**Kick-off: auto-tracking pan tilt camera**

Our customer supplies filming kits to a large sports equipment maker and renegotiates that contract every year. Surfers, riders and coaches who film alone need a tripod head that keeps them in frame. The product is a two-axis robot cameraman with a clip-on 65x zoom camera and a radio tag that the subject wears. The tag charges docked in the head. We plan 10,000 sets a year.

The camera must come off and go on by hand, so that next year's camera fits this year's base. Motors, bearings and cells must be catalogue types.

- Pan: 120 deg/s, any number of turns one way. Tilt: 60 deg/s, from 45 degrees below level to straight up.
- Camera payload 0.68 kg. The camera must stay where it points when power goes off.
- At full zoom every jump shows, so neither axis may have free play.
- Tracking reach 600 m; 3.5 hours on one charge.
- Head at most 95 mm wide, and 225 mm high with the camera level. Head, camera and tag together at most 1.3 kg.
- Tag within 50 x 50 x 20 mm, watertight to 10 m.
- A hand may push the camera sideways with 50 N.
- Used on beaches and fields, in blown sand, salt air and passing showers.

It must fit 1/4-20 and 3/8-16 tripod screws, M52 x 0.75 filters and a security lock for a 3 x 7 mm slot. The zoom lens module is already contracted: 67.6 mm across its ears and 98 mm long.

We make small electromechanical assemblies. Our gear hob cuts only cylindrical gears, and our moulds have straight pulls and slides but no turning cores.

---

**What the camera asks of the two axes**

The hard case for tilt is the 0.68 kg payload standing off its axis. With its mass centre 60 mm above and 30 mm ahead of the axis, the lever is 67 mm and the torque 6.7 N x 0.067 m = 0.45 N m. Pan only accelerates mass. Taking 1.42 kg at 60 mm and 120 deg/s (2.1 rad/s) in 0.1 s, it needs 1.42 x 0.06² x 21 = 0.11 N m. The 50 N push acts about 158 mm above the tripod and loads every joint on the way down.

**Camera above the yoke, not in it**

Hanging the camera between two uprights would balance it. But a housing round the 67.6 mm lens module comes to 73.4 mm, and two 13.1 mm uprights make 99.6 mm before any clearance. The limit is 95 mm. So a 58.4 mm drum turns between the uprights and the camera clips on top, which costs the 0.45 N m.

A single upright would be narrower. The push puts 50 N x 60 mm = 3 N m on the tilt bearings. Inside one upright they would stand about 8 mm apart and carry 375 N each. In two cheeks they are 53.8 mm apart and carry 56 N, and any bearing play moves the picture far less. I keep two uprights.

**Everything turns with the battery**

A fixed base with the battery below would need a slip ring for the supply's 8 A peaks. Nothing on the tripod side needs power, so I fix only a foot, a spindle and the last pan gear there. Battery, motors and boards all turn round them, no wire crosses the pan axis, and pan is endless.

The spindle is stainless 303, 15 mm across, in two 6802 bearings 12 mm apart. The push gives 50 N x 141 mm / 12 mm = 590 N on the upper one, against a static rating of about 1.1 kN. A wave washer and nut preload them.

**Pan drive without play**

A 16 mm gear motor (750 rpm, 0.025 N m) drives a 16 to 48 tooth belt, then a 12-tooth pinion on a 96-tooth wheel: 24 to 1 in all. 20 rpm at the head needs 480 rpm at the motor. Torque is 0.025 x 24 x 0.85 = 0.51 N m.

The helical wheel is split. Springs press its upper half straight toward the lower one, and the 0.8 mm gap between the halves can take up 0.8 x tan 15° = 0.21 mm of backlash. Helical teeth don't leave a straight-pull mould, so both halves are moulded PBT-GF30 blanks, hobbed afterwards.

**Tilt drive that holds with the power off**

A second belt drive would let the camera fall when switched off, or need a brake that draws current. I use a 20 to 16 spur pair and a single-start worm on a 60-tooth wheel: 75 to 1, with a 4.1 degree lead angle that locks itself in grease. Torque is 0.025 x 75 x 0.38 = 0.71 N m.

Our hob cuts no throat, so the wheel is a plain helical gear in phosphor bronze, run in against the stainless worm. The worm sits in a rocking carrier that a 21 N spring presses toward the wheel. A heavy load can push it back, so a set screw stops the carrier after 0.05 mm.

This worm can't be driven backwards, so a knock on the barrel could break teeth. The wheel is therefore clamped between friction linings by a disc spring: 590 N x 0.13 x 7.6 mm x 2 faces = 1.2 N m, above the 0.71 N m that the drive gives in normal running.

**A latch that a thumb opens**

Screws would defeat the quick change, and plain snap hooks leave play. Four hooks under the camera enter the drum. An acetal release, driven by an 11 N spring, slides 10 degree wedges over their toes and pulls the camera onto a hard seat. The release rubs above and below, so it holds with friction as low as tan 5° = 0.09.

The push tips the camera with 50 N x 43.8 mm = 2.2 N m, about 24 N on each far hook. A hook is 4 x 1.8 mm, so its stress is 24 x 2.9 / 2.16 + 24 / 7.2 = 36 MPa. Moist PA6-GF30 breaks at about 100 MPa, but this sum leaves out the wedges' own pull and the sharp corner where toe meets shank. Both have to be worked out, and the corner needs a radius.

**Cast skeleton, moulded skin**

At 10,000 a year, moulds and dies are justified. Platform, cheeks and worm carrier are A380 die castings, because bearing seats must stay in line; only seats, faces and holes are machined. Outer shells are PC-ABS with walls of about 1.6 mm, which also let the radio through. Foot, drum frame and mount plate are PA6-GF30. Shafts are turned from stainless 303, which cuts freely and needs no plating, though salt can stain it.

The camera's rear cover is a finned casting that carries 2.2 W away from the video processor.

**Energy, leads and radio**

3.5 hours at 7 W is 24.5 Wh. At 2.6 Ah each, two 18650 cells hold 19 Wh, three hold 3.7 V x 7.8 Ah = 28.9 Wh, so three lie across the body. Three cells of 2.2 Ah would hold 24.4 Wh, with nothing in hand.

The camera's harness enters a slot in the hollow tilt shaft and leaves at its left end, so tilting only twists it. The tag radio has 120 dB of link against 96 dB of free-space loss over 600 m. Magnets on both axes give absolute angles.

**Building and opening it**

The platform comes first, with bearings, pinion, belt and spindle, then the pan motor, pulled back to tension the belt. Next come the right cheek with the tilt motor and worm, the drum with its felt seals, and the left cheek. Clutch and tilt wheel go on from outside. The battery slides in from the front, and floor, shells, main board and side frames close the body. Camera and tag are built apart.

The side frames' screws lie under stuck-on panels. That looks clean, but changing the battery spoils both panels.

**Check against the brief**

The model that follows doesn't yet have the radius in the hooks' corners, the stronger mesh spring, the protection from salt or the named gear motor that this text asks for. They hold up its release.

- **Width:** met, 86.2 mm over the port flap.
- **Height:** met, 202.8 mm of 225 mm with the camera level.
- **Mass:** met, 1.16 kg of 1.3 kg by estimate.
- **Pan:** 120 deg/s met on paper with motor speed to spare; endless turning met.
- **Tilt range:** met, 50 degrees down, where 45 are asked, to 90 up.
- **Tilt speed:** 750 / 75 = 10 rpm is exactly 60 deg/s, with no margin; to be tested under full load, and a motor that runs slow must give way to a faster one.
- **Payload:** 0.71 N m against 0.45 N m on paper; to be tested, because the drag of the stronger mesh spring and the felt seals must fit into the 0.26 N m between them.
- **Holding with power off:** to be tested under vibration and in wind. Tilt rests on the worm's friction, and pan has no brake, only the drag of its motor and gears.
- **Free play:** pan to be tested. Tilt is missed under heavy load, and perhaps with our own camera pointing straight up: the worm can back off 0.05 x 16.5 / 6 = 0.14 mm, which gives about 0.4 degrees at the wheel. A stronger mesh spring must hold the worm in at the full 0.45 N m; its force, and the wear and drag it adds, have to be worked out.
- **Run time:** 28.9 / 7 = 4.1 hours on paper; to be tested.
- **Reach:** to be tested outdoors.
- **Side push:** to be tested. Bearings hold with the push at lens height, but the hooks' full stress is still open, and each cheek's two M3 screws sit 2.8 mm from the lug's edge and see about 25 N x 69 mm / 2 / 2.8 mm = 310 N each. A push at the barrel's end also turns the head with 50 N x 81 mm = 4 N m. The pan drive has no clutch, but it can be driven backwards: 4 / 24 = 0.17 N m would reach the motor, which holds about 0.05 N m when stalled at twice its rated current, so the head turns away. Belt and teeth then carry about 0.05 x 24 / 0.85 = 1.4 N m at the head, and more in a sudden push that has to spin up the motor; both must be tested.
- **Sand and showers:** to be tested. The floor has drains. A greased felt seal on each end of the drum closes the gap to the upright's cover, 0.5 mm at the axis and 1 mm at the seal's lower edge. With a plain hole of 16.1 mm radius, only 0.1 mm of the drum's end would face the cover at the top. So each cover's hole comes in to 13.8 mm round the cheek's boss and widens only for the end stop, which gives the felt 2.1 mm to run on. One cover fits both uprights, so its opening for the stop reaches to both sides, and past 64 degrees up the felt crosses that opening's edge. It also runs over the heads of the cover's screws, which reach in to 16.7 mm from the axis and must not stand proud. Its wear at both places is to be tested, and the seals' drag on the tilt drive has to be measured.
- **Salt air:** not shown. The blackened steel screws can rust, and the bare A380 castings corrode beside stainless. Stainless screws, a coating on the castings and bearings fit for salt have to be chosen, then tested in salt spray.
- **Tag:** 42 x 42 x 15 mm of 50 x 50 x 20 mm, met; watertightness to be tested on the welded case and bonded keys. Two sprung pins charge it in the dock, also to be tested. Its 550 mAh cell can give 0.157 A for 3.5 hours; what the tag draws has to be worked out.
- **Tripods:** met, with a 3/8-16 socket and a removable 1/4-20 bush.
- **Filters:** met; the front ring's 57 mm bore leaves the thread free.
- **Lock:** the slot is 3 x 7 mm, but 3.3 mm deep; to be tried with the customer's locks.
- **Camera change by hand:** met, with 1.6 mm of thumb travel.
- **Catalogue parts:** met for bearings (6802, 6800, MF74) and cells (18650, 503035). The gear motor has figures but no catalogue type yet; one must be named.
- **Volume:** the processes suit 10,000 a year; not costed.

design.py (build123d, millimetres) builds the pieces and their assembly, and ends with product, the parts list, where each made piece names the folder of its shop programs. Its other words: bodies: what moves as one, the first standing still; joins: how the copies of a body hold; joints: a tree, each at 0 in the pose drawn; after: joints that move first; holds_by: the pair that keeps a setting, or hand, or load; stops: copies that meet at the end of a range; couples: gears, screws, belts and cables; springs: their two ends; cables: drawn only; order: each copy with the way it comes from, and how far; show: about six seconds of the product at work; stands: false if it is held, hung or bolted down; mounted: what a wall, door or bench holds; comes_out: pulls right out; carries: the load of its use; yearly: how many are made in a year; spec: the ratings, loads, sizes and flows of such a product; drives: what moves each axis; tools: tool points with their payload. Part 1 of 4:

FILE: design.py
"""Two-axis robot cameraman: base with pan and tilt drives, clip-on 65x camera, docked radio tag."""
import math
from functools import cache

from build123d import *


ADD, CUT, KEEP = Mode.ADD, Mode.SUBTRACT, Mode.INTERSECT
WALL = 1.6  # moulded wall
INSIDE_R = WALL / 2  # where moulded walls meet
LEAN = 4  # degrees from the pull, where the halves of a mould shut on each other
SEAM = 0.1  # gap between covers
PILOT, SMALL_PILOT = 1.75, 1.2  # for tapping screws 2.2 and 1.5
CLEAR, HEAD_ROOM, CUP_D, BOSS_D = 2.4, 4.6, 7.2, 4.8  # M2 and 2.2 screws: hole, head pocket, cup, boss
BOARD_T = 1.0
LEAD_IN = 0.3  # chamfer at the mouth of a seat
BEARING_GRIP = 0.01  # a bearing's bore in its casting is this much under size

# Body
FLOOR_Z, FLOOR_SEAM, CREASE_Z, SHOULDER_Z, COVER_SEAM, TILT_Z = 8, 14, 65, 73, 76.5, 98
HALF_DEPTH, UPRIGHT_R, GAP_X, SHELL_X, SIDE_X = 29, 26, 29.7, 35.7, 42.8
FLOOR_EDGE, FLOOR_BEVEL_Z = 26, 12.8
SHELL_WALL = 1.7
SIDE_VIEW = [(-FLOOR_EDGE, FLOOR_Z, 2), (FLOOR_EDGE, FLOOR_Z, 2), (HALF_DEPTH, FLOOR_BEVEL_Z, 3), (HALF_DEPTH, CREASE_Z, 3), (UPRIGHT_R, SHOULDER_Z, 12),
             (UPRIGHT_R, TILT_Z + UPRIGHT_R, UPRIGHT_R), (-UPRIGHT_R, TILT_Z + UPRIGHT_R, UPRIGHT_R), (-UPRIGHT_R, SHOULDER_Z, 12), (-HALF_DEPTH, CREASE_Z, 3), (-HALF_DEPTH, FLOOR_BEVEL_Z, 3)]
FRONT_SADDLE = [(0, 72.5, 1), (20, 72.15, 1.3), (30, 70, 2)]  # depth from the middle, height and corner radius of the hollow under the drum
REAR_SADDLE = [(0, 72.5, 1), (20, 72.15, 1), (23, 69.9, 1), (30, 69.7, 1)]  # lower, for the camera looking straight up
REAR_SCOOP, SCOOP_X = [(18.5, 72.9), (23, 69), (30, 68.8)], 19.5  # keeps the housing clear until the end stops meet
SADDLE_BLEND = 0.6
SADDLE_SEAL = (60, 5, 1.5)  # closes the saddle's seam from below and holds the battery down; squeezed by a third
TAB_HEIGHTS, TAB_W, TAB_Y, TAB_X = (24, 50), 6, (26, 27.2), (34.5, 37.3)  # shell tabs under the side frames
SHELL_SCREW_X, SHELL_SCREW_Y, LUG_TOP = 31, 22, 19.3
SHELL_SCREWS = [(i * SHELL_SCREW_X, j * SHELL_SCREW_Y) for j in (-1, 1) for i in (-1, 1)]
FLOOR_SCREWS, FLOOR_SEAT = [(-21, -22), (21, -22), (31.5, -2)], 12.5  # into the platform
DRAINS, DRAIN_D = [(-12.5, -23), (12.5, -23), (20, 21)], 2
GUARD_R, GUARD_ARC, GUARD_TOP = (26, 27.2), (118, 146), 20  # keeps the port lead off the pan wheel
FACE_R, FACE_Z, BEVEL_SLOPE = 24.4, 13.2, 0.77  # flat face of a side frame, and its bevel
PANEL_R, PANEL_Z, PANEL_T, FRAME_IN = 23.8, 13.7, 0.8, 40.8
UPRIGHT_SCREWS = [(0, 118), (-6, 80), (6, 80)]
GATE_RELIEF = (7, 2)  # behind the drum's end, the covers bridge what is left of both shells' gates
FRAME_SCREWS, FRAME_SEAT = UPRIGHT_SCREWS + [(-1, 38)], 40.2  # under the side panels
LOCK_AT, LOCK_RIM, LOCK_MOUTH = (11, 44.8), (9, 12.8), (5, 9.2)
LOCK_SLOT, LOCK_COLLAR = (3, 7), 1.8  # Kensington security slot
LOCK_PLATE, LOCK_T, LOCK_PIN_PITCH = (11, 24), 1.5, 17
FLAP_Y, FLAP_Z, FLAP_RIM, FLAP_PROUD, BEZEL_X = 18, (10.2, 19.8), 1.8, 0.6, (39.5, 40.7)
FLAP_PEG, FLAP_TETHER, TETHER_L = (0.4, 17), (16.3, 17), 8  # a flap slides this far out on its tether
TETHER_BARB_T = 0.8  # the anchor is a flat arrowhead, whose barbs fold in the bezel's hole
USB_A, USB_MINI = (-10.6, 14, 6.7), (8.2, 8.6, 4.8)  # middle, width and height of the openings: USB-A and mini-B
PORT_BOARD_Z, PORT_SCREWS = 11.5, [(-33.6, 15.1), (-26.7, -15)]
SCREEN, SCREEN_Z, SCREEN_T, SCREEN_TAIL_Z = (36, 40), 38.5, 3, 53  # on the rear
KEY_AT, KEY, KEY_TOP = (37.9, 88), (4, 12), 28.7  # power key, behind the right upright
KEY_BED, KEY_SKIRT, SWITCH = 25.4, 0.7, (2.4, 3.5, 2)
MAIN_BOARD, MAIN_Z, MAIN_Y = (29, 42), 45, 19.5
MAIN_SCREWS, MAIN_POSTS = [(-10.5, 29), (10.5, 29)], [(-12, 63), (12, 63)]
DOCK_DEPTH, DOCK_HOOKS = 0.6, (33, 12)
LIP_T, DOCK_LIFT, BARBS, TOP_BARB_W, BARB_ANGLE = 1.2, 0.2, (0.6, 1), 8, 50  # barbs at top and bottom
DOCK_KEY_AT, DOCK_KEY = (14.5, 21.3), (1.6, 4, 1)  # off centre: the tag seats one way up only
DOCK_GASKET, DOCK_GASKET_Z, DOCK_TAPE = (39, 7.5, 1.5), 57.8, (17, 4, 0.1)  # close the dock's slots from behind; the battery squeezes the foam by a quarter
DOCK_PINS, DOCK_BOARD, DOCK_Z, DOCK_Y = [(-2.5, 21), (2.5, 21)], (28, 12), 24.5, -24
DOCK_SCREWS = [(-11, 26), (11, 26)]

USB_A_BODY, USB_MINI_BODY, USB_MOUTH_X = (10, 13.1, 5.8), (9, 7.7, 3.9), -40.4  # USB-A and mini-B sockets: depth, width, height
ANTENNA, ANTENNA_AT = (6, 16, 0.3), (29, 28.5)  # inside the front shell, which faces the tag

# Foot and pan axis
FOOT_R, FOOT_H, NOTCH_W, NOTCH_DEPTH, NOTCH_ANGLE = 21.5, 7.6, 4.4, 1.4, 30
TRIPOD_D, TRIPOD_PITCH, TRIPOD_DEPTH = 9.525, 25.4 / 16, 10  # 3/8-16 UNC tripod socket
ADAPTER_D, ADAPTER_PITCH, ADAPTER_L, ADAPTER_FLANGE = 6.35, 25.4 / 20, 8, (11.5, 1)  # 1/4-20 UNC tripod socket
NOSE_Z, NOSE_D, FLANGE_Z, FLANGE_D, PILOT_D, SPINDLE_D, SPINDLE_TOP = 0.2, 16, (5.5, 10.5), 30, 17.8, 15, 35.4
FLANGE_SCREW_R, FOOT_SEAT = 12, 3.9
PAN_BEARING, PAN_BEARING_Z, TOWER_R = (15, 17.9, 24, 5), (14.5, 26.5), 14.2  # 6802: bore, ring split, outside, width
WAVE_H, PAN_NUT, MAGNET, MAGNET_SEAT, MAGNET_Z = 0.8, (19.5, 2.6), (6, 2.5), 6.1, 34.2
PAN_MODULE, PAN_HELIX, PAN_SHIFT, PAN_TEETH, PINION_TEETH, BACKLASH = 0.5, 15, 0.3, 96, 12, 0.05
HALF_W, HALF_GAP, WEB_T, UPPER_WEB_T, RIM_R, RING_R = 2.6, 0.8, 1.8, 1.2, 22, 15.3  # split wheel: closing the gap takes up 0.2 of backlash
TAKEN_UP = 0.08  # the halves are drawn this far out of step, one on each flank of the pinion
POST_R, POST_D, POST_H, RETAINER_T, RETAINER_HOLE, WHEEL_SPRING = 18.7, 4, 7.5, 0.6, 1.8, (5.4, 0.4)
POST_PLAY = 0.3  # the sprung half slides on the posts and leans on one side of them
PAN_CENTRES = PAN_MODULE * (PAN_TEETH + PINION_TEETH) / 2 / math.cos(math.radians(PAN_HELIX))
PINION_Z, PINION_W, PINION_NECK, PINION_SHAFT, PINION_TOP = 10.3, 6.5, 5.2, 4, 35
BUSH_BORE, BUSH_OD, BUSH_L, BUSH_FLANGE, BUSH_T, BUSH_CH = 4, 8, 8, 12, 2, 0.2  # sold oversize, for an H7 bore
BUSH_Z, CLIP, CLIP_GROOVE = 25, (3.2, 7, 0.6), 0.66  # DIN 6799 3.2, in a groove 0.64 to 0.69 wide
BELT_PITCH, BELT_TEETH, BELT_W, BELT_Z, BELT_CENTRES, PULLEY_TEETH, MOTOR_PULLEY_TEETH = 1.5, 60, 3, 21.7, 19.48, 48, 16  # 1.5GT, six teeth in mesh
BELT_BACK, BELT_LAND, BELT_TOOTH = 0.38, 0.23, [(0.15, 0.51), (0.34, 0.34), (0.46, 0)]
PULLEY_Z, PULLEY_W, PULLEY_FLANGE, MOTOR_HUB = 21.4, 3.7, 0.8, 6
MOTOR_D, GEARHEAD_L, MOTOR_L, ENCODER, MOTOR_SHAFT, MOTOR_PILOT, MOTOR_HOLES, PAD_T = 16, 12, 22, (12, 4), (3, 9.3, 1), (6.5, 1.5), 11, 0.8
MOTOR_FLAT_Z, PAD_FREE = 3, 1  # the screws squeeze the pad by a fifth
PAN_MOTOR_Y, TILT_MOTOR_Y = 18.8, 19.15
MOTOR_PLATE, MOTOR_PLATE_T, BELT_SET = ((-36.3, -15.2), (11, 25.6)), 1.2, 0.4  # pulled back with 15 N to tension the belt, then clamped; it slides this far each way
PLATE_SCREWS, PLATE_STEP, WING_Z = [(-17.6, 13.8), (-17.6, 20.8)], (-20.2, 23.9), (23, 25.6, 28)
PINION_AT = (-PAN_CENTRES, PAN_MOTOR_Y - BELT_CENTRES)
PAN_MOTOR_AT = (-PAN_CENTRES, PAN_MOTOR_Y)
PINION_ANGLE = math.degrees(math.atan2(PINION_AT[1], PINION_AT[0]))

# Chassis
DECK_Z, BEAM_TOP, DECK_SCREW_Y, DECK_SCREW_Z = (27, 29), 30.2, (-16, 7.5), 29
CHEEK_LOW, CHEEK_HIGH, CHEEK_R, CHEEK_Z, SHELF_Z = (37, 39), (31.5, 33.3), 23, 26.2, (71, 73.5)
SENSOR_BOARD, SENSOR_PITCH, PAN_SENSOR_Z, TILT_SENSOR_AT = (35, 11), 30, 38.6, (-36.5, 107.5)
POWER_BOARD, POWER_TAB, POWER_Y, POWER_Z, POWER_PITCH = (72, 17.6), ((-0.6, 18.8), 14.2), 1.6, 42.2, 42
CELL_R, PACK_L, PACK_Y, PACK_Z = 9.3, 68, (-16.9, 1.5), (42.3, 60.7)
CRADLE_X, CRADLE_W, CRADLE_Y, CRADLE_TOP, PAPER_T = 21, 3, (-20, -7.5), 37, 0.25
CABLE_WINDOW, PLUG_WINDOW = ((-3.5, 4), (43.5, 52)), ((-3.5, 9), (42.3, 49))

# Tilt axis
TILT_BEARING, TILT_BEARING_X, TILT_BOSS_D, TILT_LIP_D = (10, 12.9, 19, 5), 24.4, 23, 16.5  # 6800
TILT_DOWN, TILT_UP, TILT_NOW, STOP_R, STOP_HALF = 50, 90, 6, 15.7, 22
SHAFT_D, SHAFT_FLAT, SHAFT_SHOULDER, SHAFT_ENDS, SHAFT_BORE, SHAFT_SCREW_X, SHAFT_SLOT = 14, 6, 12.6, (-36.2, 40.4), 4.5, 19, (-13, -1)
SHAFT_SLOT_W, CLUTCH_FLAT_X, RING_MAGNET = 5, 32.1, (14, 8.1, 4)  # the ring gives the angle sensor 55 to 125 mT
CLUTCH_X, CLUTCH_D, CLUTCH_T, CLUTCH_FLAT, CLUTCH_NUT, LINING = 32.6, 20, 0.8, 4.2, (12, 2), (10.3, 0.5)
DISC_T, DISC_H = 0.8, 1.05  # 1.35 high when free: 590 N on linings made to run in grease; the nut is set until the clutch slips at 1.2 N m
CLUTCH_THREAD_X, CLUTCH_RECESS, TILT_WHEEL_BORE, SLEEVE_BORE = 36.6, 21.5, 10.03, 10.1
JOURNAL_GRIP, BOND_GAP = 0.01, 0.04
WORM_MODULE, WORM_PITCH_D, TILT_TEETH, TILT_WHEEL_W, TILT_WEB = 0.5, 7, 60, 4, 1.8
LEAD_ANGLE = math.degrees(math.asin(WORM_MODULE / WORM_PITCH_D))
WORM_LEAD = math.pi * WORM_MODULE / math.cos(math.radians(LEAD_ANGLE))
WORM_AT, WORM_Z, WORM_NECK, WORM_SHANK, WORM_FLAT = (35.9, 18.58), (93, 103), 5.2, 4, 1.5
WORM_BEARING, WORM_FLANGE, WORM_LUGS = (4, 5.3, 7, 2.5), (8.2, 0.6), [(71, 74), (84.5, 87.5)]  # MF74
CARRIER_LUG, CARRIER_X, CARRIER_Y, CARRIER_EAR = ((31.65, 40.4), (14, 23.1)), (35.2, 38.5), 12, 6.8  # 0.2 of end play on the pivot's shoulder
PIVOT_AT, PIVOT, PIVOT_HEAD, PIVOT_THREAD, PIVOT_PLAY = (12.5, 81.5), (4, 3.5), (6, 1.6), 3, 0.03
MESH_AT, MESH_LUG, MESH_SPRING, MESH_SCREW_L, MESH_GAP = (36.85, 75.5), (2, 5.2), (3.6, 0.6), 10, 0.05  # 21 N rock the worm into its wheel; the screw, set with a feeler, keeps it from climbing out
SPUR_MODULE, MOTOR_TEETH, WORM_TEETH, SPUR_Z, SPUR_W = 0.4, 16, 20, 64, 4
SPUR_CENTRES = SPUR_MODULE * (MOTOR_TEETH + WORM_TEETH) / 2
SPUR_ANGLE = math.degrees(math.asin((TILT_MOTOR_Y - WORM_AT[1]) / SPUR_CENTRES))
TILT_MOTOR_AT, MOTOR_LUG_Z = (WORM_AT[0] - SPUR_CENTRES * math.cos(math.radians(SPUR_ANGLE)), TILT_MOTOR_Y), (59.7, 61.9)

# Drum and camera, measured from the tilt axis with the camera level
DRUM_R, RAIL_H, RAIL_X, DRUM_X, DRUM_SEAM, SEAT_Z, FRONT_LEAN, SIDE_DRAFT = 24.4, 0.6, 24.8, 29.2, 1.2, 16.2, 6.7, 0.7
PEAK_X, LAMP_Z, LAMP_D, LAMP_RECESS = (13.4, 7), 7.6, 3.8, 6.4
AXLE_HOLE, STOP_HOLE = 12.2, 16.1  # radii in the drum's ends
BOSS_HOLE, STOP_ROOM = 13.8, (TILT_UP - TILT_DOWN) / 2 + STOP_HALF + 2  # in the uprights' covers: radius round the cheek's boss, and degrees to each side of the bottom for the end stop
DRUM_SEAL = (18.5, SEAT_Z - 0.3)  # radius, and height of the flat top that keeps it off the camera
DRUM_FRAME, DRUM_FRAME_Z, SADDLE_TOP = (23.5, 20), (8.2, 10), 11
LOWER_SCREWS, LOWER_SEAT = [(i * 12, j * 15) for i in (-1, 1) for j in (-1, 1)], (-6, -4.5)
UPPER_SCREWS, UPPER_SEAT = [(i * 20.5, j * 15) for i in (-1, 1) for j in (-1, 1)], 11.5
HOOK_X, HOOK_W, HOOK_Y, HOOK_T, HOOK_PLAY, HOOK_LEAD = 11.3, 4, (-11, 8), 1.8, 0.25, 0.7
TOE, TOE_Z, TOE_GRIP, WEDGE, RAMP = 2, (10.25, 12.25), 1.2, 10, 37  # the release wedges the toes down and locks itself; 0.6 of its way is left for wear
RELEASE_X, RELEASE_Y, RELEASE_Z, RELEASE_TRAVEL, BUTTON = (7.5, 15), (-15, 17.7, 22), (12.2, SEAT_Z - WALL), 1.6, (12, 24.6)
SEAT_PEGS, PEG_D = [(-15, 18.5), (15, 18.5)], 3
RELEASE_SPRING, SPRING_POST_Y, SPRING_Z = (4.2, 0.6), 8.5, 12.3  # 11 N
SEAT_BOARD, SEAT_SCREWS, CONTACT_Y, CONTACT_PITCH, CONTACTS = (7, (-19.5, 6.5)), [(-3.5, 3.2), (3.5, -2.5)], -8.5, 2, 6
LENS_Z, HOUSING_R, HOUSING_Y, HOUSING_DRAFT, PEDESTAL_TOP = 60, 36.7, (-20.8, 27.5), 0.5, 35.4
JACK_AT, JACK_RECESS, JACK_NOSE, MIC_Z = (18.6, 23.2), 10.6, (4.8, -21.7), 20.4
CARD_Y, CARD_Z, CARD_SCOOP, CARD_NOTCH = (-13.5, -1.5), 31.9, 11, (6, 2)
PLATE_T, MOUNT_SCREWS, MOUNT_SEAT = 1.8, [(i * 6, y) for i in (-1, 1) for y in (0, 13)], 22
PLATE_GATE_RELIEF = (0.8, 5)  # in the pedestal's wall, clears what is left of the mount plate's gate
PEDESTAL_BOARD, PEDESTAL_BOARD_Z, PEDESTAL_SCREWS = ((-23.6, 24), (-19.3, -5)), 19.7, [(-17.8, -16.2), (12.4, -7.9)]
SIDE_SCREW_Y, SIDE_SCREW_SEAT, EAR_X, SIDE_FLAP = 15.3, 35.3, 33.8, ((20, 27.5), (52.5, 67.2))
STRAP_Y, STRAP_Z, STRAP_T, STRAP_POSTS, ANCHOR = (22.8, 25.2), 53.3, 0.8, (-33.6, -32.4), (1.2, 4)  # the side flap's tether
BARREL_R, BARREL_END, BARREL_WALL, RING_END, RING_FACE = (33, 32), -77, 1.3, -81.5, (28.5, 29.2, 30.4)
BARREL_SCREW_R, BARREL_OPENING = 29.9, 27.6
MODULE_R, MODULE_Y, GLASS_R = 27.1, (-80.8, 17), 22.1
FILTER_D, FILTER_PITCH = 52, 0.75  # M52 x 0.75 filter thread
REAR_SCREWS, PROCESSOR_SCREWS = [(i * 20, LENS_Z + j * 14) for i in (-1, 1) for j in (-1, 1)], [(14, LENS_Z - 20), (-14, LENS_Z + 20)]
PROCESSOR_Y, PROCESSOR_R, PROCESSOR_HALF, CHIP = 21, 34.5, 31.5, (14, 14, 1.4)  # the leads pass its top and bottom edges
HDMI, HDMI_MOUTH_X = (7.5, 6.5, 2.9), -35.1  # micro HDMI socket; a plug's 11 x 6.5 body passes the window
THERMAL_PAD = (14, 14, 1)  # squeezed by a fifth
FIN_R, FIN_H, FIN_T, FIN_PITCH = 27.5, 5, 1.6, 5  # 85 cm2 give off the processor's 2.2 W at 30 K
HUMP_VIEW, HUMP_Y, HUMP_TOP = [(20.8, 88), (17.4, 99.6), (10.6, 102.3)], ((-6, 17.4), (4.8, 15.3)), 102.3
SIGHTS, SIGHT_W, SIGHT_VIEW = [(-2.6, 5.4, 14.2), (2.6, 5.4, 14.2), (0, 4.2, 10)], 1.2, [(3, 96), (3, 103.3), (14.5, 104.8), (14.5, 96)]
PATCH, PATCH_Y, PATCH_HOLE = (10, 2), 9, (8, 11.3)  # satellite antenna
HUMP_SCREWS, HUMP_BOSS, HUMP_SEAT = [(-7.7, 6.5), (7.7, 6.5)], 3.4, 96

# Tag
TAG, TAG_T, TAG_Z, TAG_BACK_T, TAG_FLAT, TAG_SIDE_T, TAG_CORNER, TAG_DRAFT = 42, 15, 36.6, 2, 11.3, 6.4, 2, 5
TAG_Y = -HALF_DEPTH + DOCK_DEPTH - 0.05
TAG_GROOVE_X, TAG_GROOVE_L, TAG_GROOVE_R, TAG_GROOVE_DEPTH = 15.6, 31.5, 2.6, 1.1
TAG_WINDOW, TAG_WINDOW_Y, TAG_KEY_X, TAG_KEY_PROUD = (11.6, 4.6), -7.4, 9.4, 0.3
TAG_KEY, TAG_KEY_R, TAG_KEY_T, TAG_KEY_LEDGE = (5.6, 5), 2, 0.65, 0.6  # a key's rim lies flush in the top, on a ledge
TAG_WEB, TAG_PLUNGER_DEPTH, TAG_NOSE = 0.8, 3.3, 0.4  # the web flexes, and the plunger's nose works the side switch at the board's edge
TAG_CELL, TAG_CELL_Z, TAG_BOARD, TAG_BOARD_Y = (37, 5, 30), 39.1, (26, 35), -36  # the cell has 0.5 to swell
TAG_SCREWS, TAG_RIB, TAG_RIB_Z = [(-9, 21.2), (9, 21.2)], (1.1, 2.2), 42.7
TAG_PATCH, TAG_PATCH_Z = (15, 15, 2), 41  # satellite antenna, behind the front
VENT_D, VENT, VENT_PAD = 1.2, (5, 0.2), 0.4  # the barometer breathes through a membrane in the key's slot


# ---------------------------------------------------------------- sketches and features
def across(axis, at):
    """The sketch plane across an axis: (y, z) for X, (x, z) for Y, (x, y) for Z."""
    return {"X": Plane.YZ.offset(at), "Y": Plane.XZ.offset(-at), "Z": Plane.XY.offset(at)}[axis]


def corner_at(spots, k):
    """The ways into and out of a polygon's corner, the turn between them, and the bisector to the left."""
    come, go = (spots[k] - spots[k - 1]).normalized(), (spots[(k + 1) % len(spots)] - spots[k]).normalized()
    return come, go, math.atan2(come.cross(go).Z, come.dot(go)), Vector(-come.Y - go.Y, come.X + go.X).normalized()


def moved_in(corners, inset):
    """Corners (u, v) or (u, v, radius) with every side moved in by inset."""
    spots = [Vector(c[0], c[1]) for c in corners]
    hand = math.copysign(1, sum(a.cross(b).Z for a, b in zip(spots, spots[1:] + spots[:1])))
    moved = []
    for k, corner in enumerate(corners):
        _, _, turn, left = corner_at(spots, k)
        tip = spots[k] + left * (hand * inset / math.cos(turn / 2))
        moved.append((tip.X, tip.Y, max(corner[2] - inset * hand * math.copysign(1, turn), 0.2) if len(corner) > 2 and corner[2] else 0))
    return moved


def outline(corners, inset=0):
    """A face from corners, each rounded by its radius."""
    corners, bends = moved_in(corners, inset), []
    spots = [Vector(u, v) for u, v, _ in corners]
    for k, (tip, (_, _, r)) in enumerate(zip(spots, corners)):
        come, go, turn, left = corner_at(spots, k)
        reach = r * math.tan(abs(turn) / 2)
        bends.append((tip - come * reach, tip + left * math.copysign(r / math.cos(turn / 2) - r, turn), tip + go * reach))
    edges = []
    for bend, following in zip(bends, bends[1:] + bends[:1]):
        if (bend[0] - bend[2]).length > 1e-6:
            edges.append(Edge.make_three_point_arc(*bend))
        if (bend[2] - following[0]).length > 1e-6:
            edges.append(Edge.make_line(bend[2], following[0]))
    return Face(Wire(edges))


def oblong(u, v, r=0):
    """The corners of a rectangle from u[0] to u[1] and from v[0] to v[1]."""
    return [(u[0], v[0], r), (u[1], v[0], r), (u[1], v[1], r), (u[0], v[1], r)]


def about(middle, width):
    return middle - width / 2, middle + width / 2


def centred(middle, size, r=0):
    return oblong(about(middle[0], size[0]), about(middle[1], size[1]), r)


def arch(r, bottom, corner=0.5):
    """An upright seen from the side: straight flanks and a half circle about the tilt axis."""
    return [(-r, bottom, corner), (r, bottom, corner), (r, TILT_Z + r, r), (-r, TILT_Z + r, r)]


def both_sides(half):
    return half + [(-c[0], *c[1:]) for c in half[::-1]]


def polar(r, angle, middle=(0, 0)):
    return middle[0] + r * math.cos(math.radians(angle)), middle[1] + r * math.sin(math.radians(angle))


def circle_of(r, count, first=0, middle=(0, 0)):
    return [polar(r, first + k * 360 / count, middle) for k in range(count)]


def rise(run, angle):
    return abs(run) * math.tan(math.radians(angle))


def blend(axis, sections, mode=ADD):
    """A ruled loft through (place on the axis, face)."""
    loft([face.moved(across(axis, at).location) for at, face in sections], ruled=True, mode=mode)


def prism(axis, corners, start, end, draft=0, inset=0, mode=ADD):
    """An outline extruded from start to end; draft narrows it toward the end."""
    if draft:
        blend(axis, [(start, outline(corners, inset)), (end, outline(corners, inset + rise(end - start, draft)))], mode)
    else:
        way = across(axis, end).origin - across(axis, start).origin
        extrude(outline(corners, inset).moved(across(axis, start).location), amount=way.length, dir=way.normalized(), mode=mode)


def rounds(axis, spots, d, start, end, draft=0, mode=ADD):
    """Posts, or holes, of diameter d at start; draft narrows them toward the end."""
    way = across(axis, end).origin - across(axis, start).origin
    planes = [Plane(across(axis, start).from_local_coords(spot), z_dir=way) for spot in spots]
    tip = d / 2 - rise(way.length, draft)
    add([Solid.make_cone(d / 2, tip, way.length, p) if draft else Solid.make_cylinder(d / 2, way.length, p) for p in planes], mode=mode)


def turned(axis, profile, middle=(0, 0), mode=ADD):
    """A profile of (radius, place on the axis) revolved about that axis."""
    way = {"X": (1, 0, 0), "Y": (0, 1, 0), "Z": (0, 0, 1)}[axis]
    plane = across(axis, 0)
    origin = plane.from_local_coords(middle)
    revolve(outline(profile).moved(Plane(origin, x_dir=plane.x_dir, z_dir=plane.x_dir.cross(Vector(way))).location), Axis(origin, way), mode=mode)


def cups(axis, spots, mouth, seat, bottom, root, d=CUP_D, pocket=HEAD_ROOM, hole=CLEAR):
    """Sunk screw seats: a cup from the wall at root to bottom, and the head's pocket from mouth to seat."""
    rounds(axis, spots, d + 2 * rise(bottom - root, 1), root, bottom, 1)
    rounds(axis, spots, pocket + 2 * rise(seat - mouth, 1), mouth, seat, 1, CUT)
    rounds(axis, spots, hole, seat, bottom, mode=CUT)


def creases(part):
    """The edges in which two faces of a part meet at an angle."""
    normals = {edge: [] for edge in part.edges()}
    for face in part.faces():
        for edge in face.edges():
            normals[edge].append(face.normal_at(edge @ 0.5))
    return part.edges().filter_by(lambda edge: normals[edge][0].get_angle(normals[edge][-1]) > 20)


def lead_in(axis, spot, d, mouth, way):
    rounds(axis, [spot], d + 2 * LEAD_IN, mouth, mouth + way * (LEAD_IN + 0.1), 45, CUT)


def pitch_radius(module, teeth, helix=0):
    return module * teeth / 2 / math.cos(math.radians(helix))


def twist(width, module, teeth, helix):
    """Degrees by which helical teeth turn over a width."""
    return math.degrees(width * math.tan(math.radians(helix)) / pitch_radius(module, teeth, helix))


def involute_teeth(module, teeth, width, helix=0, shift=0):
    """A 20 degree gear from z = 0 to width, with a tooth on +x at z = 0."""
    r = pitch_radius(module, teeth, helix)
    pressure = math.atan(math.tan(math.radians(20)) / math.cos(math.radians(helix)))
    base, root, tip = r * math.cos(pressure), r - module * (1.25 - shift), r + module * (1 + shift)

    def flank(radius, middle, side):
        roll = math.acos(min(base / radius, 1))
        half = (math.pi / 2 + 2 * shift * math.tan(math.radians(20))) / teeth - BACKLASH / (2 * r) + math.tan(pressure) - pressure - math.tan(roll) + roll
        return polar(radius, middle + side * math.degrees(half))

    edges, foot = [], max(base, root)
    for k in range(teeth):
        a, radii = k * 360 / teeth, (foot, (foot + tip) / 2, tip)
        edges += [Edge.make_three_point_arc(*(flank(q, a, -1) for q in radii)), Edge.make_line(flank(tip, a, -1), flank(tip, a, 1)),
                  Edge.make_three_point_arc(*(flank(q, a, 1) for q in radii[::-1]))]
        gap = [flank(foot, a, 1), flank(root, a, 1), flank(root, a + 360 / teeth, -1), flank(foot, a + 360 / teeth, -1)]
        edges += [Edge.make_line(p, q) for p, q in zip(gap, gap[1:]) if math.dist(p, q) > 1e-6]
    face, turn = Face(Wire(edges)), twist(width, module, teeth, helix)
    if helix:
        steps = math.ceil(abs(turn) / 8)
        loft([face.moved(Location((0, 0, width * k / steps), turn * k / steps)) for k in range(steps + 1)], ruled=steps == 1)
    else:
        extrude(face, amount=width, dir=(0, 0, 1))


def keyed_hole(d, flat, start, end):
    """A D-shaped hole along z, its flat at +y."""
    with BuildSketch(Plane.XY.offset(start)) as hole:
        Circle(d / 2)
        with Locations((0, flat + d / 2)):
            Rectangle(d, d, mode=CUT)
    extrude(hole.sketch, amount=end - start, mode=CUT)


# ---------------------------------------------------------------- skins of the body
@cache
def frame_skin(inset=0):
    """The right side frame as a solid; with inset, the room inside it."""
    back = SHELL_X + SEAM - bool(inset)
    face = SIDE_X - (SIDE_X - FRAME_IN) * inset / WALL
    with BuildPart() as skin:
        prism("X", SIDE_VIEW, back, face, 1, inset)
        blend("X", [(SIDE_X, outline(arch(FACE_R, FACE_Z, 2.5), 1.25 * inset)),
                    (SIDE_X - 9, outline(arch(FACE_R + 9 * BEVEL_SLOPE, FACE_Z - 9, 9), 1.25 * inset))], KEEP)
        if inset:
            fillet(skin.faces().sort_by(Axis.X)[-1].edges(), INSIDE_R)
    return skin.part


def saddle_section(y, z, r, grow=0):
    return outline(oblong(about(0, 2 * (GAP_X - 0.1 + rise(y, 0.6))), (z, 90), r), -grow)


def cut_saddle(side, inset=0):
    blend("Y", [(side * (y if y else -2), saddle_section(y, z, r, 0.85 * inset)) for y, z, r in (REAR_SADDLE if side > 0 else FRONT_SADDLE)], CUT)
    if side > 0:
        blend("Y", [(y, outline(oblong(about(0, 2 * (SCOOP_X + rise(y, 0.6))), (z, 90), 2), -0.85 * inset)) for y, z in REAR_SCOOP], CUT)


@cache
def shell_skin(side, inset=0):
    """The front (-1) or rear (1) shell as a solid; with inset, the room inside it, open to the sides."""
    past = bool(inset)
    with BuildPart() as skin:
        prism("X", SIDE_VIEW, -SHELL_X - past, SHELL_X + past, inset=inset)
        prism("Y", oblong((-50, 50), (FLOOR_SEAM + SEAM - 3 * past, COVER_SEAM + 3 * past)), side * (SEAM / 2 - past), side * 31, 0, mode=KEEP)
        if not inset:
            prism("X", [(0, COVER_SEAM), (side * 30, COVER_SEAM - 0.3), (side * 30, 80), (0, 80)], -50, 50, mode=CUT)
        cut_saddle(side, inset)
        if inset:
            fillet([e for e in creases(skin.part) if abs(e.center().Y) > UPRIGHT_R - 1 and CREASE_Z + 1 < e.center().Z < SHOULDER_Z and abs(e.center().X) < GAP_X + 2], INSIDE_R)
        elif side < 0:
            mouth = [e for e in skin.edges() if e.bounding_box().max.Y < -UPRIGHT_R + 0.5 and max(-e.bounding_box().min.X, e.bounding_box().max.X) < GAP_X + 0.5]
            fillet(mouth, SADDLE_BLEND)
    return skin.part


def lug_pilots(side, mode=CUT):
    spots = [s for s in SHELL_SCREWS if s[1] * side > 0]
    rounds("Z", spots, PILOT, FLOOR_SEAM, LUG_TOP, mode=mode)
    rounds("Z", [(x, y + side * 3.7) for x, y in spots], 2.6, FLOOR_SEAM, LUG_TOP - 1.4, 0.6, mode)  # cores the lug out


def shell_blank(side):
    """What both shells share: wall, saddle, tabs for the side frames and lugs for the floor."""
    add(shell_skin(side))
    add(shell_skin(side, SHELL_WALL), mode=CUT)
    inner = side * (HALF_DEPTH - SHELL_WALL + 0.2)
    for i in (-1, 1):
        for z in TAB_HEIGHTS:
            prism("Z", [(i * TAB_X[0], inner), (i * TAB_X[0], side * TAB_Y[0]), (i * TAB_X[1], side * TAB_Y[0]), (i * TAB_X[1], side * (TAB_Y[0] + 0.5)),
                        (i * (SHELL_X + 0.7), side * TAB_Y[1]), (i * SHELL_X, side * TAB_Y[1]), (i * SHELL_X, inner)], *about(z, TAB_W))
        prism("Y", oblong(about(i * SHELL_SCREW_X, BOSS_D), (FLOOR_SEAM + SEAM, LUG_TOP)), inner, side * (SHELL_SCREW_Y - 2.4), 0.6)
    lug_pilots(side)


def dock_hooks():
    """For the top and the bottom hook: its width, the height of the tag's edge, the way that points away from the tag, and the gap to it."""
    return [(DOCK_HOOKS[0], TAG_Z + TAG / 2, 1, DOCK_LIFT), (DOCK_HOOKS[1], TAG_Z - TAG / 2, -1, SEAM)]


def dock_windows():
    return [oblong(about(0, width), (z - way * 1.3, z + way * (gap + SEAM))) for width, z, way, gap in dock_hooks()]


@cache
def make_front_shell():
    floor, inner, catch = -HALF_DEPTH + DOCK_DEPTH, -HALF_DEPTH + SHELL_WALL, TAG_Y - TAG_BACK_T - SEAM
    tip = catch - 1.2
    lean = rise(inner - tip, 0.7)
    with BuildPart() as shell:
        shell_blank(-1)
        prism("Y", centred((0, TAG_Z), (TAG + 0.6, TAG + 0.6), TAG_CORNER), -HALF_DEPTH, floor, mode=CUT)
        (_, top, _, _), (low_width, low, _, _) = dock_hooks()
        prism("Y", centred((0, top + DOCK_LIFT + LIP_T + 0.5), (DOCK_HOOKS[0] + 1.4, 1), 0.3), -HALF_DEPTH, inner, mode=CUT)  # lets the top lip flex
        for (width, z, way, gap), window in zip(dock_hooks(), dock_windows()):  # lips that hold the tag, each over its moulding window
            prism("Y", window, -HALF_DEPTH, inner, mode=CUT)
            prism("X", [(y, z + way * (gap + h)) for y, h in ((tip, 0), (tip, LIP_T), (inner, LIP_T + lean), (inner, lean))], *about(0, width))
        # the tag is set into this rigid hook first, and can't be lifted out of it
        prism("X", [(catch, low - LIP_T / 2), (catch, low + BARBS[1]), (catch - 0.5, low + BARBS[1]), (tip, low), (tip, low - LIP_T / 2)], *about(0, low_width))
        crest = TAG_SEAM - rise(BARBS[0], 90 - BARB_ANGLE) + 0.05  # the top barb's slope bears on the tag's edge and draws it in: 6 N push it home, 12 N pull it out
        prism("X", [(inner, top + DOCK_LIFT + SEAM), (inner, top + lean), (TAG_SEAM + 0.05, top), (crest, top - BARBS[0]), (crest - 0.1, top - BARBS[0]), (tip, top),
                    (tip, top + DOCK_LIFT + SEAM)], *about(0, TOP_BARB_W))
        prism("Y", centred(DOCK_KEY_AT, DOCK_KEY, 0.5), floor, floor - DOCK_KEY[2], 3)
        rounds("Y", DOCK_PINS, 2.4, floor, inner, mode=CUT)
        rounds("Y", DOCK_SCREWS, 3.8, inner, DOCK_Y, 1)
        rounds("Y", DOCK_SCREWS, SMALL_PILOT, DOCK_Y, inner - 0.2, 0.5, CUT)
    return shell.part


@cache
def make_dock_gasket():
    return block(*DOCK_GASKET, r=1)


@cache
def make_rear_shell():
    bed, inner = HALF_DEPTH - SCREEN_T, HALF_DEPTH - SHELL_WALL
    with BuildPart() as shell:
        shell_blank(1)
        prism("Y", centred((0, SCREEN_Z), SCREEN, 1), inner, bed - 1.4, 1, -1.7)
        fillet(shell.faces().filter_by(Plane.XZ).filter_by_position(Axis.Y, *about(inner, SEAM)).sort_by(SortBy.AREA)[-1].inner_wires().sort_by(SortBy.LENGTH)[-1].edges(), INSIDE_R)
        prism("Y", centred((0, SCREEN_Z), SCREEN, 1), HALF_DEPTH, bed, 1, -0.2, CUT)
        prism("Y", centred((0, SCREEN_TAIL_Z), (14, 3), 1), bed, bed - 2, mode=CUT)  # the screen's flat cable
        rounds("Y", MAIN_POSTS, 2.6, inner + 0.2, MAIN_Y + BOARD_T, 1)  # steady the main board's top
    return shell.part


@cache
def make_power_key():
    """A soft cap, stuck on over its switch."""
    with BuildPart() as key:
        prism("Y", centred(KEY_AT, KEY, 1), KEY_BED, KEY_TOP, 2)
        fillet(key.faces().sort_by(Axis.Y)[-1].edges(), 0.5)
        prism("Y", centred(KEY_AT, KEY, 1), KEY_BED, KEY_BED + SWITCH[2], 1, KEY_SKIRT, CUT)
    return key.part


@cache
def floor_skin(inset=0):
    with BuildPart() as skin:
        prism("X", SIDE_VIEW, -SHELL_X - bool(inset), SHELL_X + bool(inset), inset=inset)
        prism("Z", centred((0, 0), (100, 100)), 0, FLOOR_SEAM + bool(inset), mode=KEEP)
    return skin.part


@cache
def make_floor():
    with BuildPart() as floor:
        add(floor_skin())
        add(floor_skin(WALL), mode=CUT)
        rounds("Z", [(0, 0)], FLANGE_D + 4.4, FLOOR_Z, FLOOR_Z - 1.8)  # labyrinth collar, dips into the foot
        rounds("Z", [(0, 0)], FLANGE_D + 1.6, FLOOR_Z - 2, FLOOR_Z + WALL, 0.6, CUT)
        cups("Z", SHELL_SCREWS + FLOOR_SCREWS, FLOOR_Z - 0.1, FLOOR_SEAT, FLOOR_SEAM, FLOOR_Z + 1.3)
        rounds("Z", PORT_SCREWS, 3.8, FLOOR_Z + WALL, PORT_BOARD_Z, 1)
        rounds("Z", PORT_SCREWS, SMALL_PILOT, PORT_BOARD_Z, FLOOR_Z, 0.5, CUT)
        rounds("Z", DRAINS, DRAIN_D, FLOOR_Z, FLOOR_Z + WALL, mode=CUT)
        angles = (GUARD_ARC[0], sum(GUARD_ARC) / 2, GUARD_ARC[1])
        prism("Z", [polar(GUARD_R[0], a) for a in angles] + [polar(GUARD_R[1] + 0.15, a) for a in angles[::-1]], FLOOR_Z + WALL, GUARD_TOP, 0.6)
    return floor.part


@cache
def cover_skin(inset=0):
    """The right upright's black cover as a solid; with inset, the room inside it."""
    with BuildPart() as skin:
        prism("X", arch(UPRIGHT_R, 60, 4), SHELL_X + bool(inset), GAP_X + (CHEEK_HIGH[0] - GAP_X) * inset / WALL, 1, inset)
        fillet(skin.faces().sort_by(Axis.X)[0].edges(), INSIDE_R if inset else 0.7)
        prism("Z", centred((0, 0), (100, 100)), COVER_SEAM + SEAM - bool(inset), 130, mode=KEEP)
    return skin.part


@cache
def make_upright_cover():
    with BuildPart() as cover:
        add(cover_skin())
        add(cover_skin(WALL), mode=CUT)
        with BuildPart(mode=Mode.PRIVATE) as stop_room:  # reaches to both sides, as one cover fits both uprights
            rounds("X", [(0, TILT_Z)], 2 * STOP_HOLE, GAP_X, CHEEK_HIGH[0])
            prism("X", [(0, TILT_Z), *(polar(2 * STOP_HOLE, 270 + a, (0, TILT_Z)) for a in (-STOP_ROOM, STOP_ROOM))], GAP_X, CHEEK_HIGH[0], mode=KEEP)
        add(stop_room.part, mode=CUT)
        rounds("X", [(0, TILT_Z)], 2 * BOSS_HOLE, GAP_X, CHEEK_HIGH[0], mode=CUT)
        rounds("X", UPRIGHT_SCREWS, 2.2, GAP_X, CHEEK_HIGH[0], mode=CUT)
        rounds("X", UPRIGHT_SCREWS, 4.5, GAP_X, GAP_X + 1.2, 45, CUT)
        prism("X", centred((0, COVER_SEAM), GATE_RELIEF, INSIDE_R), GAP_X, CHEEK_HIGH[0], mode=CUT)
    return cover.part


def panel_outline(ports):
    corners = arch(PANEL_R, PANEL_Z)
    side, top = FLAP_Y + FLAP_RIM, FLAP_Z[1] + FLAP_RIM
    return corners[:1] + [(-side, PANEL_Z, 0.5), (-side, top, 2.5), (side, top, 2.5), (side, PANEL_Z, 0.5)] + corners[1:] if ports else corners


def frame_blank(ports):
    add(frame_skin())
    add(frame_skin(WALL), mode=CUT)
    prism("X", panel_outline(ports), SIDE_X, SIDE_X - PANEL_T, mode=CUT)
    cups("X", FRAME_SCREWS, SIDE_X, FRAME_SEAT, CHEEK_LOW[1], FRAME_IN, 6.8, 4.4)


KEY_SEAT = oblong((KEY_BED, KEY_TOP), about(KEY_AT[1], KEY[1] + 2 * SEAM)), KEY_AT[0] + KEY[0] / 2 + SEAM
KEY_LEAD_Z = KEY_AT[1] - 4.4


@cache
def make_right_frame():
    with BuildPart() as frame:
        frame_blank(False)
        prism("X", KEY_SEAT[0], SHELL_X, KEY_SEAT[1], 1, mode=CUT)
        prism("X", oblong((UPRIGHT_R - 2 * WALL, UPRIGHT_R), about(KEY_LEAD_Z, 1.6)), SHELL_X, KEY_AT[0] + 0.6, 1, mode=CUT)  # for the switch's leads
    return frame.part


def port_openings():
    return [oblong(about(y, width), (PORT_BOARD_Z + BOARD_T - 0.4, PORT_BOARD_Z + BOARD_T - 0.4 + height), 0.4) for y, width, height in (USB_A, USB_MINI)]


LOCK_OUTLINE = centred(LOCK_AT, LOCK_RIM, LOCK_RIM[0] / 2)


@cache
def make_left_frame():
    with BuildPart() as frame:
        frame_blank(True)
        prism("X", LOCK_OUTLINE, SIDE_X - PANEL_T, SIDE_X + 0.1)
        prism("X", centred(LOCK_AT, LOCK_MOUTH, LOCK_MOUTH[0] / 2), SIDE_X + 0.1, FRAME_IN, -2, mode=CUT)
        prism("X", oblong(about(0, 2 * FLAP_Y + 3), (FLAP_Z[0] + 0.5, FLAP_Z[1] + 1.5), 0.3), FRAME_IN, BEZEL_X[0])  # bezel behind the flap
        prism("X", oblong(about(0, 2 * FLAP_Y + 0.2), (FLOOR_Z, FLAP_Z[1] + SEAM), 1), SIDE_X + 1, BEZEL_X[1], mode=CUT)
        prism("X", oblong(about(PINION_AT[1], 10), (PULLEY_Z - PULLEY_FLANGE - 0.25, FLAP_Z[1] + 2)), BEZEL_X[0], BEZEL_X[0] + 0.75, mode=CUT)  # clears the pan pulley
        for opening in port_openings():
            prism("X", opening, BEZEL_X[1], CHEEK_LOW[0], mode=CUT)
        rounds("X", [FLAP_PEG, FLAP_TETHER], 2, BEZEL_X[1], BEZEL_X[0], mode=CUT)
        mirror(about=Plane.YZ, mode=Mode.REPLACE)
    return frame.part


@cache
def make_right_panel():
    with BuildPart() as panel:
        prism("Z", panel_outline(False), 0, PANEL_T, inset=SEAM)
    return panel.part


@cache
def make_left_panel():
    with BuildPart() as panel:
        prism("Z", panel_outline(True), 0, PANEL_T, inset=SEAM)
        prism("Z", LOCK_OUTLINE, 0, PANEL_T, inset=-SEAM, mode=CUT)
    return panel.part


@cache
def make_port_flap():
    back, anchor = -BEZEL_X[0], TETHER_L - BEZEL_X[0]
    with BuildPart() as flap:
        prism("X", oblong(about(0, 2 * FLAP_Y), FLAP_Z, 1), -BEZEL_X[1], -SIDE_X - FLAP_PROUD, 1)
        fillet(flap.faces().sort_by(Axis.X)[0].edges(), 0.6)
        turned("X", [(0, -BEZEL_X[1]), (0.95, -BEZEL_X[1]), (0.95, back), (1.3, back), (1.3, back + 0.3), (0.6, back + 1.3), (0, back + 1.3)], FLAP_PEG)  # keeps it shut
        turned("X", [(0, -BEZEL_X[1]), (0.95, -BEZEL_X[1]), (0.95, back), (0.7, back + 0.5), (0.7, anchor + 2.4), (0.4, anchor + 3), (0, anchor + 3)], FLAP_TETHER)
        arrowhead = both_sides([(1.7, anchor), (1.7, anchor + 0.6), (0.5, anchor + 2.4)])
        prism("Z", [(x, FLAP_TETHER[0] + u) for u, x in arrowhead], *about(FLAP_TETHER[1], TETHER_BARB_T))
    return flap.part


def lock_pins():
    return [(LOCK_AT[0], z) for z in about(LOCK_AT[1], LOCK_PIN_PITCH)]


@cache
def make_lock_plate():
    with BuildPart() as plate:
        prism("Z", centred((0, 0), LOCK_PLATE, 1.5), 0, LOCK_T, 2)  # flange behind the frame
        rounds("Z", [(0, v) for v in about(0, LOCK_PIN_PITCH)], 2.8, LOCK_T, 0, 3, CUT)
        prism("Z", centred((0, 0), LOCK_MOUTH, LOCK_MOUTH[0] / 2), 0, -LOCK_COLLAR, 2, 0.02)
        prism("Z", centred((0, 0), LOCK_SLOT, 1.2), -LOCK_COLLAR, LOCK_T, -2, mode=CUT)
    return plate.part


# ---------------------------------------------------------------- foot and pan drive
def foot_screws():
    return circle_of(FLANGE_SCREW_R, 3, 60)


def wheel_screws():
    return circle_of(FLANGE_SCREW_R, 3)


@cache
def foot_skin(inset=0):
    top = FOOT_H + bool(inset)
    with BuildPart() as skin:
        rounds("Z", [(0, 0)], 2 * (FOOT_R - inset), top, inset, 1)
        if not inset:
            fillet(skin.edges().filter_by(GeomType.CIRCLE).sort_by(Axis.Z)[0], 0.8)
        for k in range(4):
            with Locations(Rotation(0, 0, NOTCH_ANGLE + 90 * k)):
                with BuildPart(mode=Mode.PRIVATE) as notch:
                    prism("Z", oblong((FOOT_R - NOTCH_DEPTH, FOOT_R + 3), about(0, NOTCH_W), 0.5), -1, top + 1, 1, -inset)
                add(notch.part, mode=CUT)
    return skin.part


@cache
def make_foot():
    with BuildPart(mode=Mode.PRIVATE) as room:  # round the hub, the ribs and the screw seats
        add(foot_skin(WALL))
        rounds("Z", [(0, 0)], NOSE_D + 3.6, WALL, FLANGE_Z[0], 1, CUT)
        rounds("Z", foot_screws(), CUP_D + 2 * rise(FLANGE_Z[0] - WALL, 1), WALL, FLANGE_Z[0], 1, CUT)
        for angle in range(0, 360, 120):
            prism("Z", [polar(9, angle - 3.2), polar(FOOT_R - 1.2, angle - 1.4), polar(FOOT_R - 1.2, angle + 1.4), polar(9, angle + 3.2)], WALL, FLANGE_Z[0], 1, mode=CUT)
        fillet(creases(room.part).filter_by(lambda edge: edge.bounding_box().size.Z > WALL), 1)
        fillet(room.edges().group_by(Axis.Z)[0], INSIDE_R)
    with BuildPart() as foot:
        add(foot_skin())
        add(room.part, mode=CUT)
        cups("Z", foot_screws(), 0, FOOT_SEAT, FLANGE_Z[0], WALL)
        rounds("Z", [(0, 0)], NOSE_D + 0.25, FLANGE_Z[0], 0, 0.6, CUT)
    return foot.part


SPINDLE_NOSE = [(NOSE_D / 2 - 0.4, NOSE_Z), (NOSE_D / 2, NOSE_Z + 0.4), (NOSE_D / 2, FLANGE_Z[0]), (FLANGE_D / 2, FLANGE_Z[0])]
SPINDLE_STEM = [(SPINDLE_D / 2 - 0.7, SPINDLE_TOP), (SPINDLE_D / 2, SPINDLE_TOP - 0.7), (SPINDLE_D / 2, PAN_BEARING_Z[0]), (PILOT_D / 2 - LEAD_IN, PAN_BEARING_Z[0]),
                (PILOT_D / 2, PAN_BEARING_Z[0] - LEAD_IN), (PILOT_D / 2, FLANGE_Z[1]), (FLANGE_D / 2, FLANGE_Z[1])]
SPINDLE_THREAD_Z, TRIPOD_DRILL, ADAPTER_RECESS = 31.9, (8, 14), 12

@cache
def make_spindle():
    with BuildPart() as spindle:
        turned("Z", [(0, NOSE_Z), *SPINDLE_NOSE, *SPINDLE_STEM[::-1], (0, SPINDLE_TOP)])
        rounds("Z", [(0, 0)], ADAPTER_RECESS, NOSE_Z, NOSE_Z + ADAPTER_FLANGE[1], mode=CUT)
        rounds("Z", [(0, 0)], TRIPOD_D, NOSE_Z, NOSE_Z + TRIPOD_DEPTH, mode=CUT)
        rounds("Z", [(0, 0)], TRIPOD_DRILL[0], NOSE_Z, NOSE_Z + TRIPOD_DRILL[1], mode=CUT)
        rounds("Z", [(0, 0)], MAGNET_SEAT, SPINDLE_TOP, MAGNET_Z, mode=CUT)
        rounds("Z", foot_screws() + wheel_screws(), 2, *FLANGE_Z, mode=CUT)
    return spindle.part


ADAPTER_RELIEF, COIN_SLOT = (8, 2), (1.5, 0.5)
ADAPTER_PROFILE = [(TRIPOD_D / 2 - 0.7, ADAPTER_L), (TRIPOD_D / 2, ADAPTER_L - 0.7), (TRIPOD_D / 2, ADAPTER_FLANGE[1]), (ADAPTER_FLANGE[0] / 2, ADAPTER_FLANGE[1]), (ADAPTER_FLANGE[0] / 2, 0)]


@cache
def make_tripod_adapter():
    with BuildPart() as adapter:
        turned("Z", [(ADAPTER_D / 2, ADAPTER_L), *ADAPTER_PROFILE, (ADAPTER_D / 2, 0)])
        turned("Z", oblong((ADAPTER_RELIEF[0] / 2, TRIPOD_D), (ADAPTER_FLANGE[1], ADAPTER_FLANGE[1] + ADAPTER_RELIEF[1])), mode=CUT)
        prism("Z", centred((0, 0), (ADAPTER_RECESS, COIN_SLOT[0])), 0, COIN_SLOT[1], mode=CUT)
    return adapter.part


def wheel_posts(turn=0):
    return circle_of(POST_R, 3, 60 + turn)


UPPER_TURN = twist(HALF_W + HALF_GAP, PAN_MODULE, PAN_TEETH, PAN_HELIX) + math.degrees(TAKEN_UP / pitch_radius(PAN_MODULE, PAN_TEETH, PAN_HELIX))


def pan_wheel_web():
    rounds("Z", [(0, 0)], 2 * RIM_R, HALF_W, WEB_T, mode=CUT)
    rounds("Z", wheel_posts(), POST_D, WEB_T, POST_H, 0.5)
    rounds("Z", wheel_posts(), SMALL_PILOT, POST_H, POST_H - 5, 0.5, CUT)
    rounds("Z", [(0, 0)], PILOT_D + 0.1, 0, WEB_T, mode=CUT)
    rounds("Z", wheel_screws(), 2.2, 0, WEB_T, mode=CUT)


@cache
def make_pan_wheel():
    with BuildPart() as wheel:
        involute_teeth(PAN_MODULE, PAN_TEETH, HALF_W, PAN_HELIX, -PAN_SHIFT)
        pan_wheel_web()
    return wheel.part


def backlash_wheel_web():
    rounds("Z", [(0, 0)], 2 * RIM_R, HALF_W, UPPER_WEB_T, mode=CUT)
    rounds("Z", [(0, 0)], 2 * RING_R, 0, UPPER_WEB_T, mode=CUT)
    rounds("Z", wheel_posts(-UPPER_TURN - math.degrees(POST_PLAY / 2 / POST_R)), POST_D + POST_PLAY, 0, UPPER_WEB_T, mode=CUT)


@cache
def make_backlash_wheel():
    with BuildPart() as wheel:
        involute_teeth(PAN_MODULE, PAN_TEETH, HALF_W, PAN_HELIX, -PAN_SHIFT)
        backlash_wheel_web()
    return wheel.part


WHEEL_SPRING_L = POST_H - HALF_W - HALF_GAP - UPPER_WEB_T
RELEASE_SPRING_L = RELEASE_Y[1] - SPRING_POST_Y


@cache
def tube(outside, bore, length):
    with BuildPart() as piece:
        with BuildSketch():
            Circle(outside / 2)
            if bore:
                Circle(bore / 2, mode=CUT)
        extrude(amount=length)
    return piece.part


def make_wheel_spring():
    return tube(WHEEL_SPRING[0], WHEEL_SPRING[0] - 2 * WHEEL_SPRING[1], WHEEL_SPRING_L)


@cache
def make_spring_retainer():
    with BuildPart() as retainer:
        with BuildSketch():
            Circle(RIM_R)
            Circle(RING_R, mode=CUT)
            with Locations(wheel_posts()):
                Circle(RETAINER_HOLE / 2, mode=CUT)
        extrude(amount=RETAINER_T)
    return retainer.part


CLIP_Z = BUSH_Z + BUSH_L + 0.1
GROOVE_Z = CLIP_Z + CLIP[2] - CLIP_GROOVE


def pinion_shaft_profile():
    """From the teeth up: the neck that the pulley stops on, its knurled seat, the journal and the clip's groove."""
    neck, seat, journal = PINION_NECK / 2, PINION_SHAFT / 2 + 0.03, PINION_SHAFT / 2 - 0.015
    shoulder, step, groove, top = (z - PINION_Z for z in (PULLEY_Z - PULLEY_FLANGE, BUSH_Z - 0.3, GROOVE_Z, PINION_TOP))
    return [(neck, PINION_W), (neck, shoulder), (seat, shoulder), (seat, step - 0.5), (journal, step), (journal, groove), (CLIP[0] / 2, groove), (CLIP[0] / 2, groove + CLIP_GROOVE),
            (journal, groove + CLIP_GROOVE), (journal, top - 0.3), (journal - 0.3, top)]


@cache
def make_pan_pinion():
    with BuildPart() as pinion:
        involute_teeth(PAN_MODULE, PINION_TEETH, PINION_W, -PAN_HELIX, PAN_SHIFT)
        turned("Z", [(0, PINION_W), *pinion_shaft_profile(), (0, PINION_TOP - PINION_Z)])
    return pinion.part


def pulley_radius(teeth):
    return teeth * BELT_PITCH / (2 * math.pi)


def pulley_teeth(teeth):
    """A 1.5GT rim from z = 0 up, with a groove on +x."""
    r = pulley_radius(teeth) - BELT_LAND
    with BuildSketch() as rim:
        Circle(r)
        with PolarLocations(r - 0.08, teeth):
            Ellipse(0.53, 0.5, mode=CUT)
    extrude(rim.sketch, amount=PULLEY_W)


@cache
def make_pan_pulley():
    r, web, hub = pulley_radius(PULLEY_TEETH), WALL - PULLEY_FLANGE, BUSH_Z - 0.1 - PULLEY_Z
    with BuildPart() as pulley:
        pulley_teeth(PULLEY_TEETH)
        rounds("Z", [(0, 0)], 2 * r + 1, 0, -PULLEY_FLANGE)
        turned("Z", [(0, PULLEY_W), (r - 2.2, PULLEY_W), (r - 2.3, web), (3.8, web), (3.7, hub), (0, hub)], mode=CUT)  # the hub runs under the bush's flange
        rounds("Z", [(0, 0)], PINION_SHAFT, -PULLEY_FLANGE, hub, mode=CUT)
        lead_in("Z", (0, 0), PINION_SHAFT, -PULLEY_FLANGE, 1)
    return pulley.part


MOTOR_HOLE = (MOTOR_SHAFT[0] + BOND_GAP, MOTOR_SHAFT[2] + BOND_GAP / 2)  # slides on and is bonded: the gearhead would not bear a press
PAN_FACE = WING_Z[2] + MOTOR_PLATE_T + PAD_T
MOTOR_PULLEY_L = PAN_FACE - MOTOR_FLAT_Z - PULLEY_Z


@cache
def make_motor_pulley():
    with BuildPart() as pulley:
        pulley_teeth(MOTOR_PULLEY_TEETH)
        rounds("Z", [(0, 0)], 2 * pulley_radius(MOTOR_PULLEY_TEETH) + 2, PULLEY_W, PULLEY_W + PULLEY_FLANGE)
        rounds("Z", [(0, 0)], MOTOR_HUB, PULLEY_W, MOTOR_PULLEY_L, 1)  # stops on the end of the shaft's flat
        keyed_hole(*MOTOR_HOLE, 0, MOTOR_PULLEY_L)
        lead_in("Z", (0, 0), MOTOR_HOLE[0], MOTOR_PULLEY_L, -1)
    return pulley.part


PAN_MOTOR_SCREWS = [(x, PAN_MOTOR_Y) for x in about(PAN_MOTOR_AT[0], MOTOR_HOLES)]
PLATE_OUTLINE = oblong(*MOTOR_PLATE, 1.5)
PLATE_OUTLINE[2:3] = [(MOTOR_PLATE[0][1], PLATE_STEP[1], 1.5), (*PLATE_STEP, 1.5), (PLATE_STEP[0] - 1.7, MOTOR_PLATE[1][1], 1.5)]  # steps back from the screen's bed
PLATE_HOLES = [(MOTOR_PILOT[0] + 0.1, PAN_MOTOR_AT)] + [(2.2, spot) for spot in PAN_MOTOR_SCREWS]
PLATE_SLOTS = [centred(spot, (2.2, 2.2 + 2 * BELT_SET), 1.1) for spot in PLATE_SCREWS]


@cache
def make_motor_plate():
    with BuildPart() as plate:
        prism("Z", PLATE_OUTLINE, 0, MOTOR_PLATE_T)
        for d, spot in PLATE_HOLES:
            rounds("Z", [spot], d, 0, MOTOR_PLATE_T, mode=CUT)
        for slot in PLATE_SLOTS:
            prism("Z", slot, 0, MOTOR_PLATE_T, mode=CUT)
    return plate.part


MOTOR_PAD = centred((0, 0), (MOTOR_D, 13.4), 4)
PAD_HOLES = [(MOTOR_PILOT[0] + 0.2, (0, 0))] + [(2.2, (x, 0)) for x in about(0, MOTOR_HOLES)]


@cache
def make_motor_pad():
    with BuildPart() as pad:
        prism("Z", MOTOR_PAD, 0, PAD_FREE)
        for d, spot in PAD_HOLES:
            rounds("Z", [spot], d, 0, PAD_FREE, mode=CUT)
    return pad.part


# ---------------------------------------------------------------- chassis
SENSOR_POSTS = [(x, 0) for x in about(0, SENSOR_PITCH)]
POWER_POSTS = [(x, POWER_Y) for x in about(0, POWER_PITCH)]
TILT_MOTOR_SCREWS = [(TILT_MOTOR_AT[0], y) for y in about(TILT_MOTOR_Y, MOTOR_HOLES)]
TILT_SENSOR_POSTS = [(y, TILT_SENSOR_AT[1]) for y in about(0, SENSOR_PITCH)]
PIVOT_X = (sum(CARRIER_X) - PIVOT[1]) / 2
DECK_SCREWS = [(y, DECK_SCREW_Z) for y in DECK_SCREW_Y]
TOWER_Z = (PAN_BEARING_Z[0], PAN_BEARING_Z[1] + PAN_BEARING[3])
TOWER_SHOULDER_D, STOCK, THREAD_DEPTH, DRILL_DEPTH, LUG_THREAD, BUSH_SPOT = 21.6, 0.35, 5.5, 7, (5, 6.5), BUSH_FLANGE + 0.4
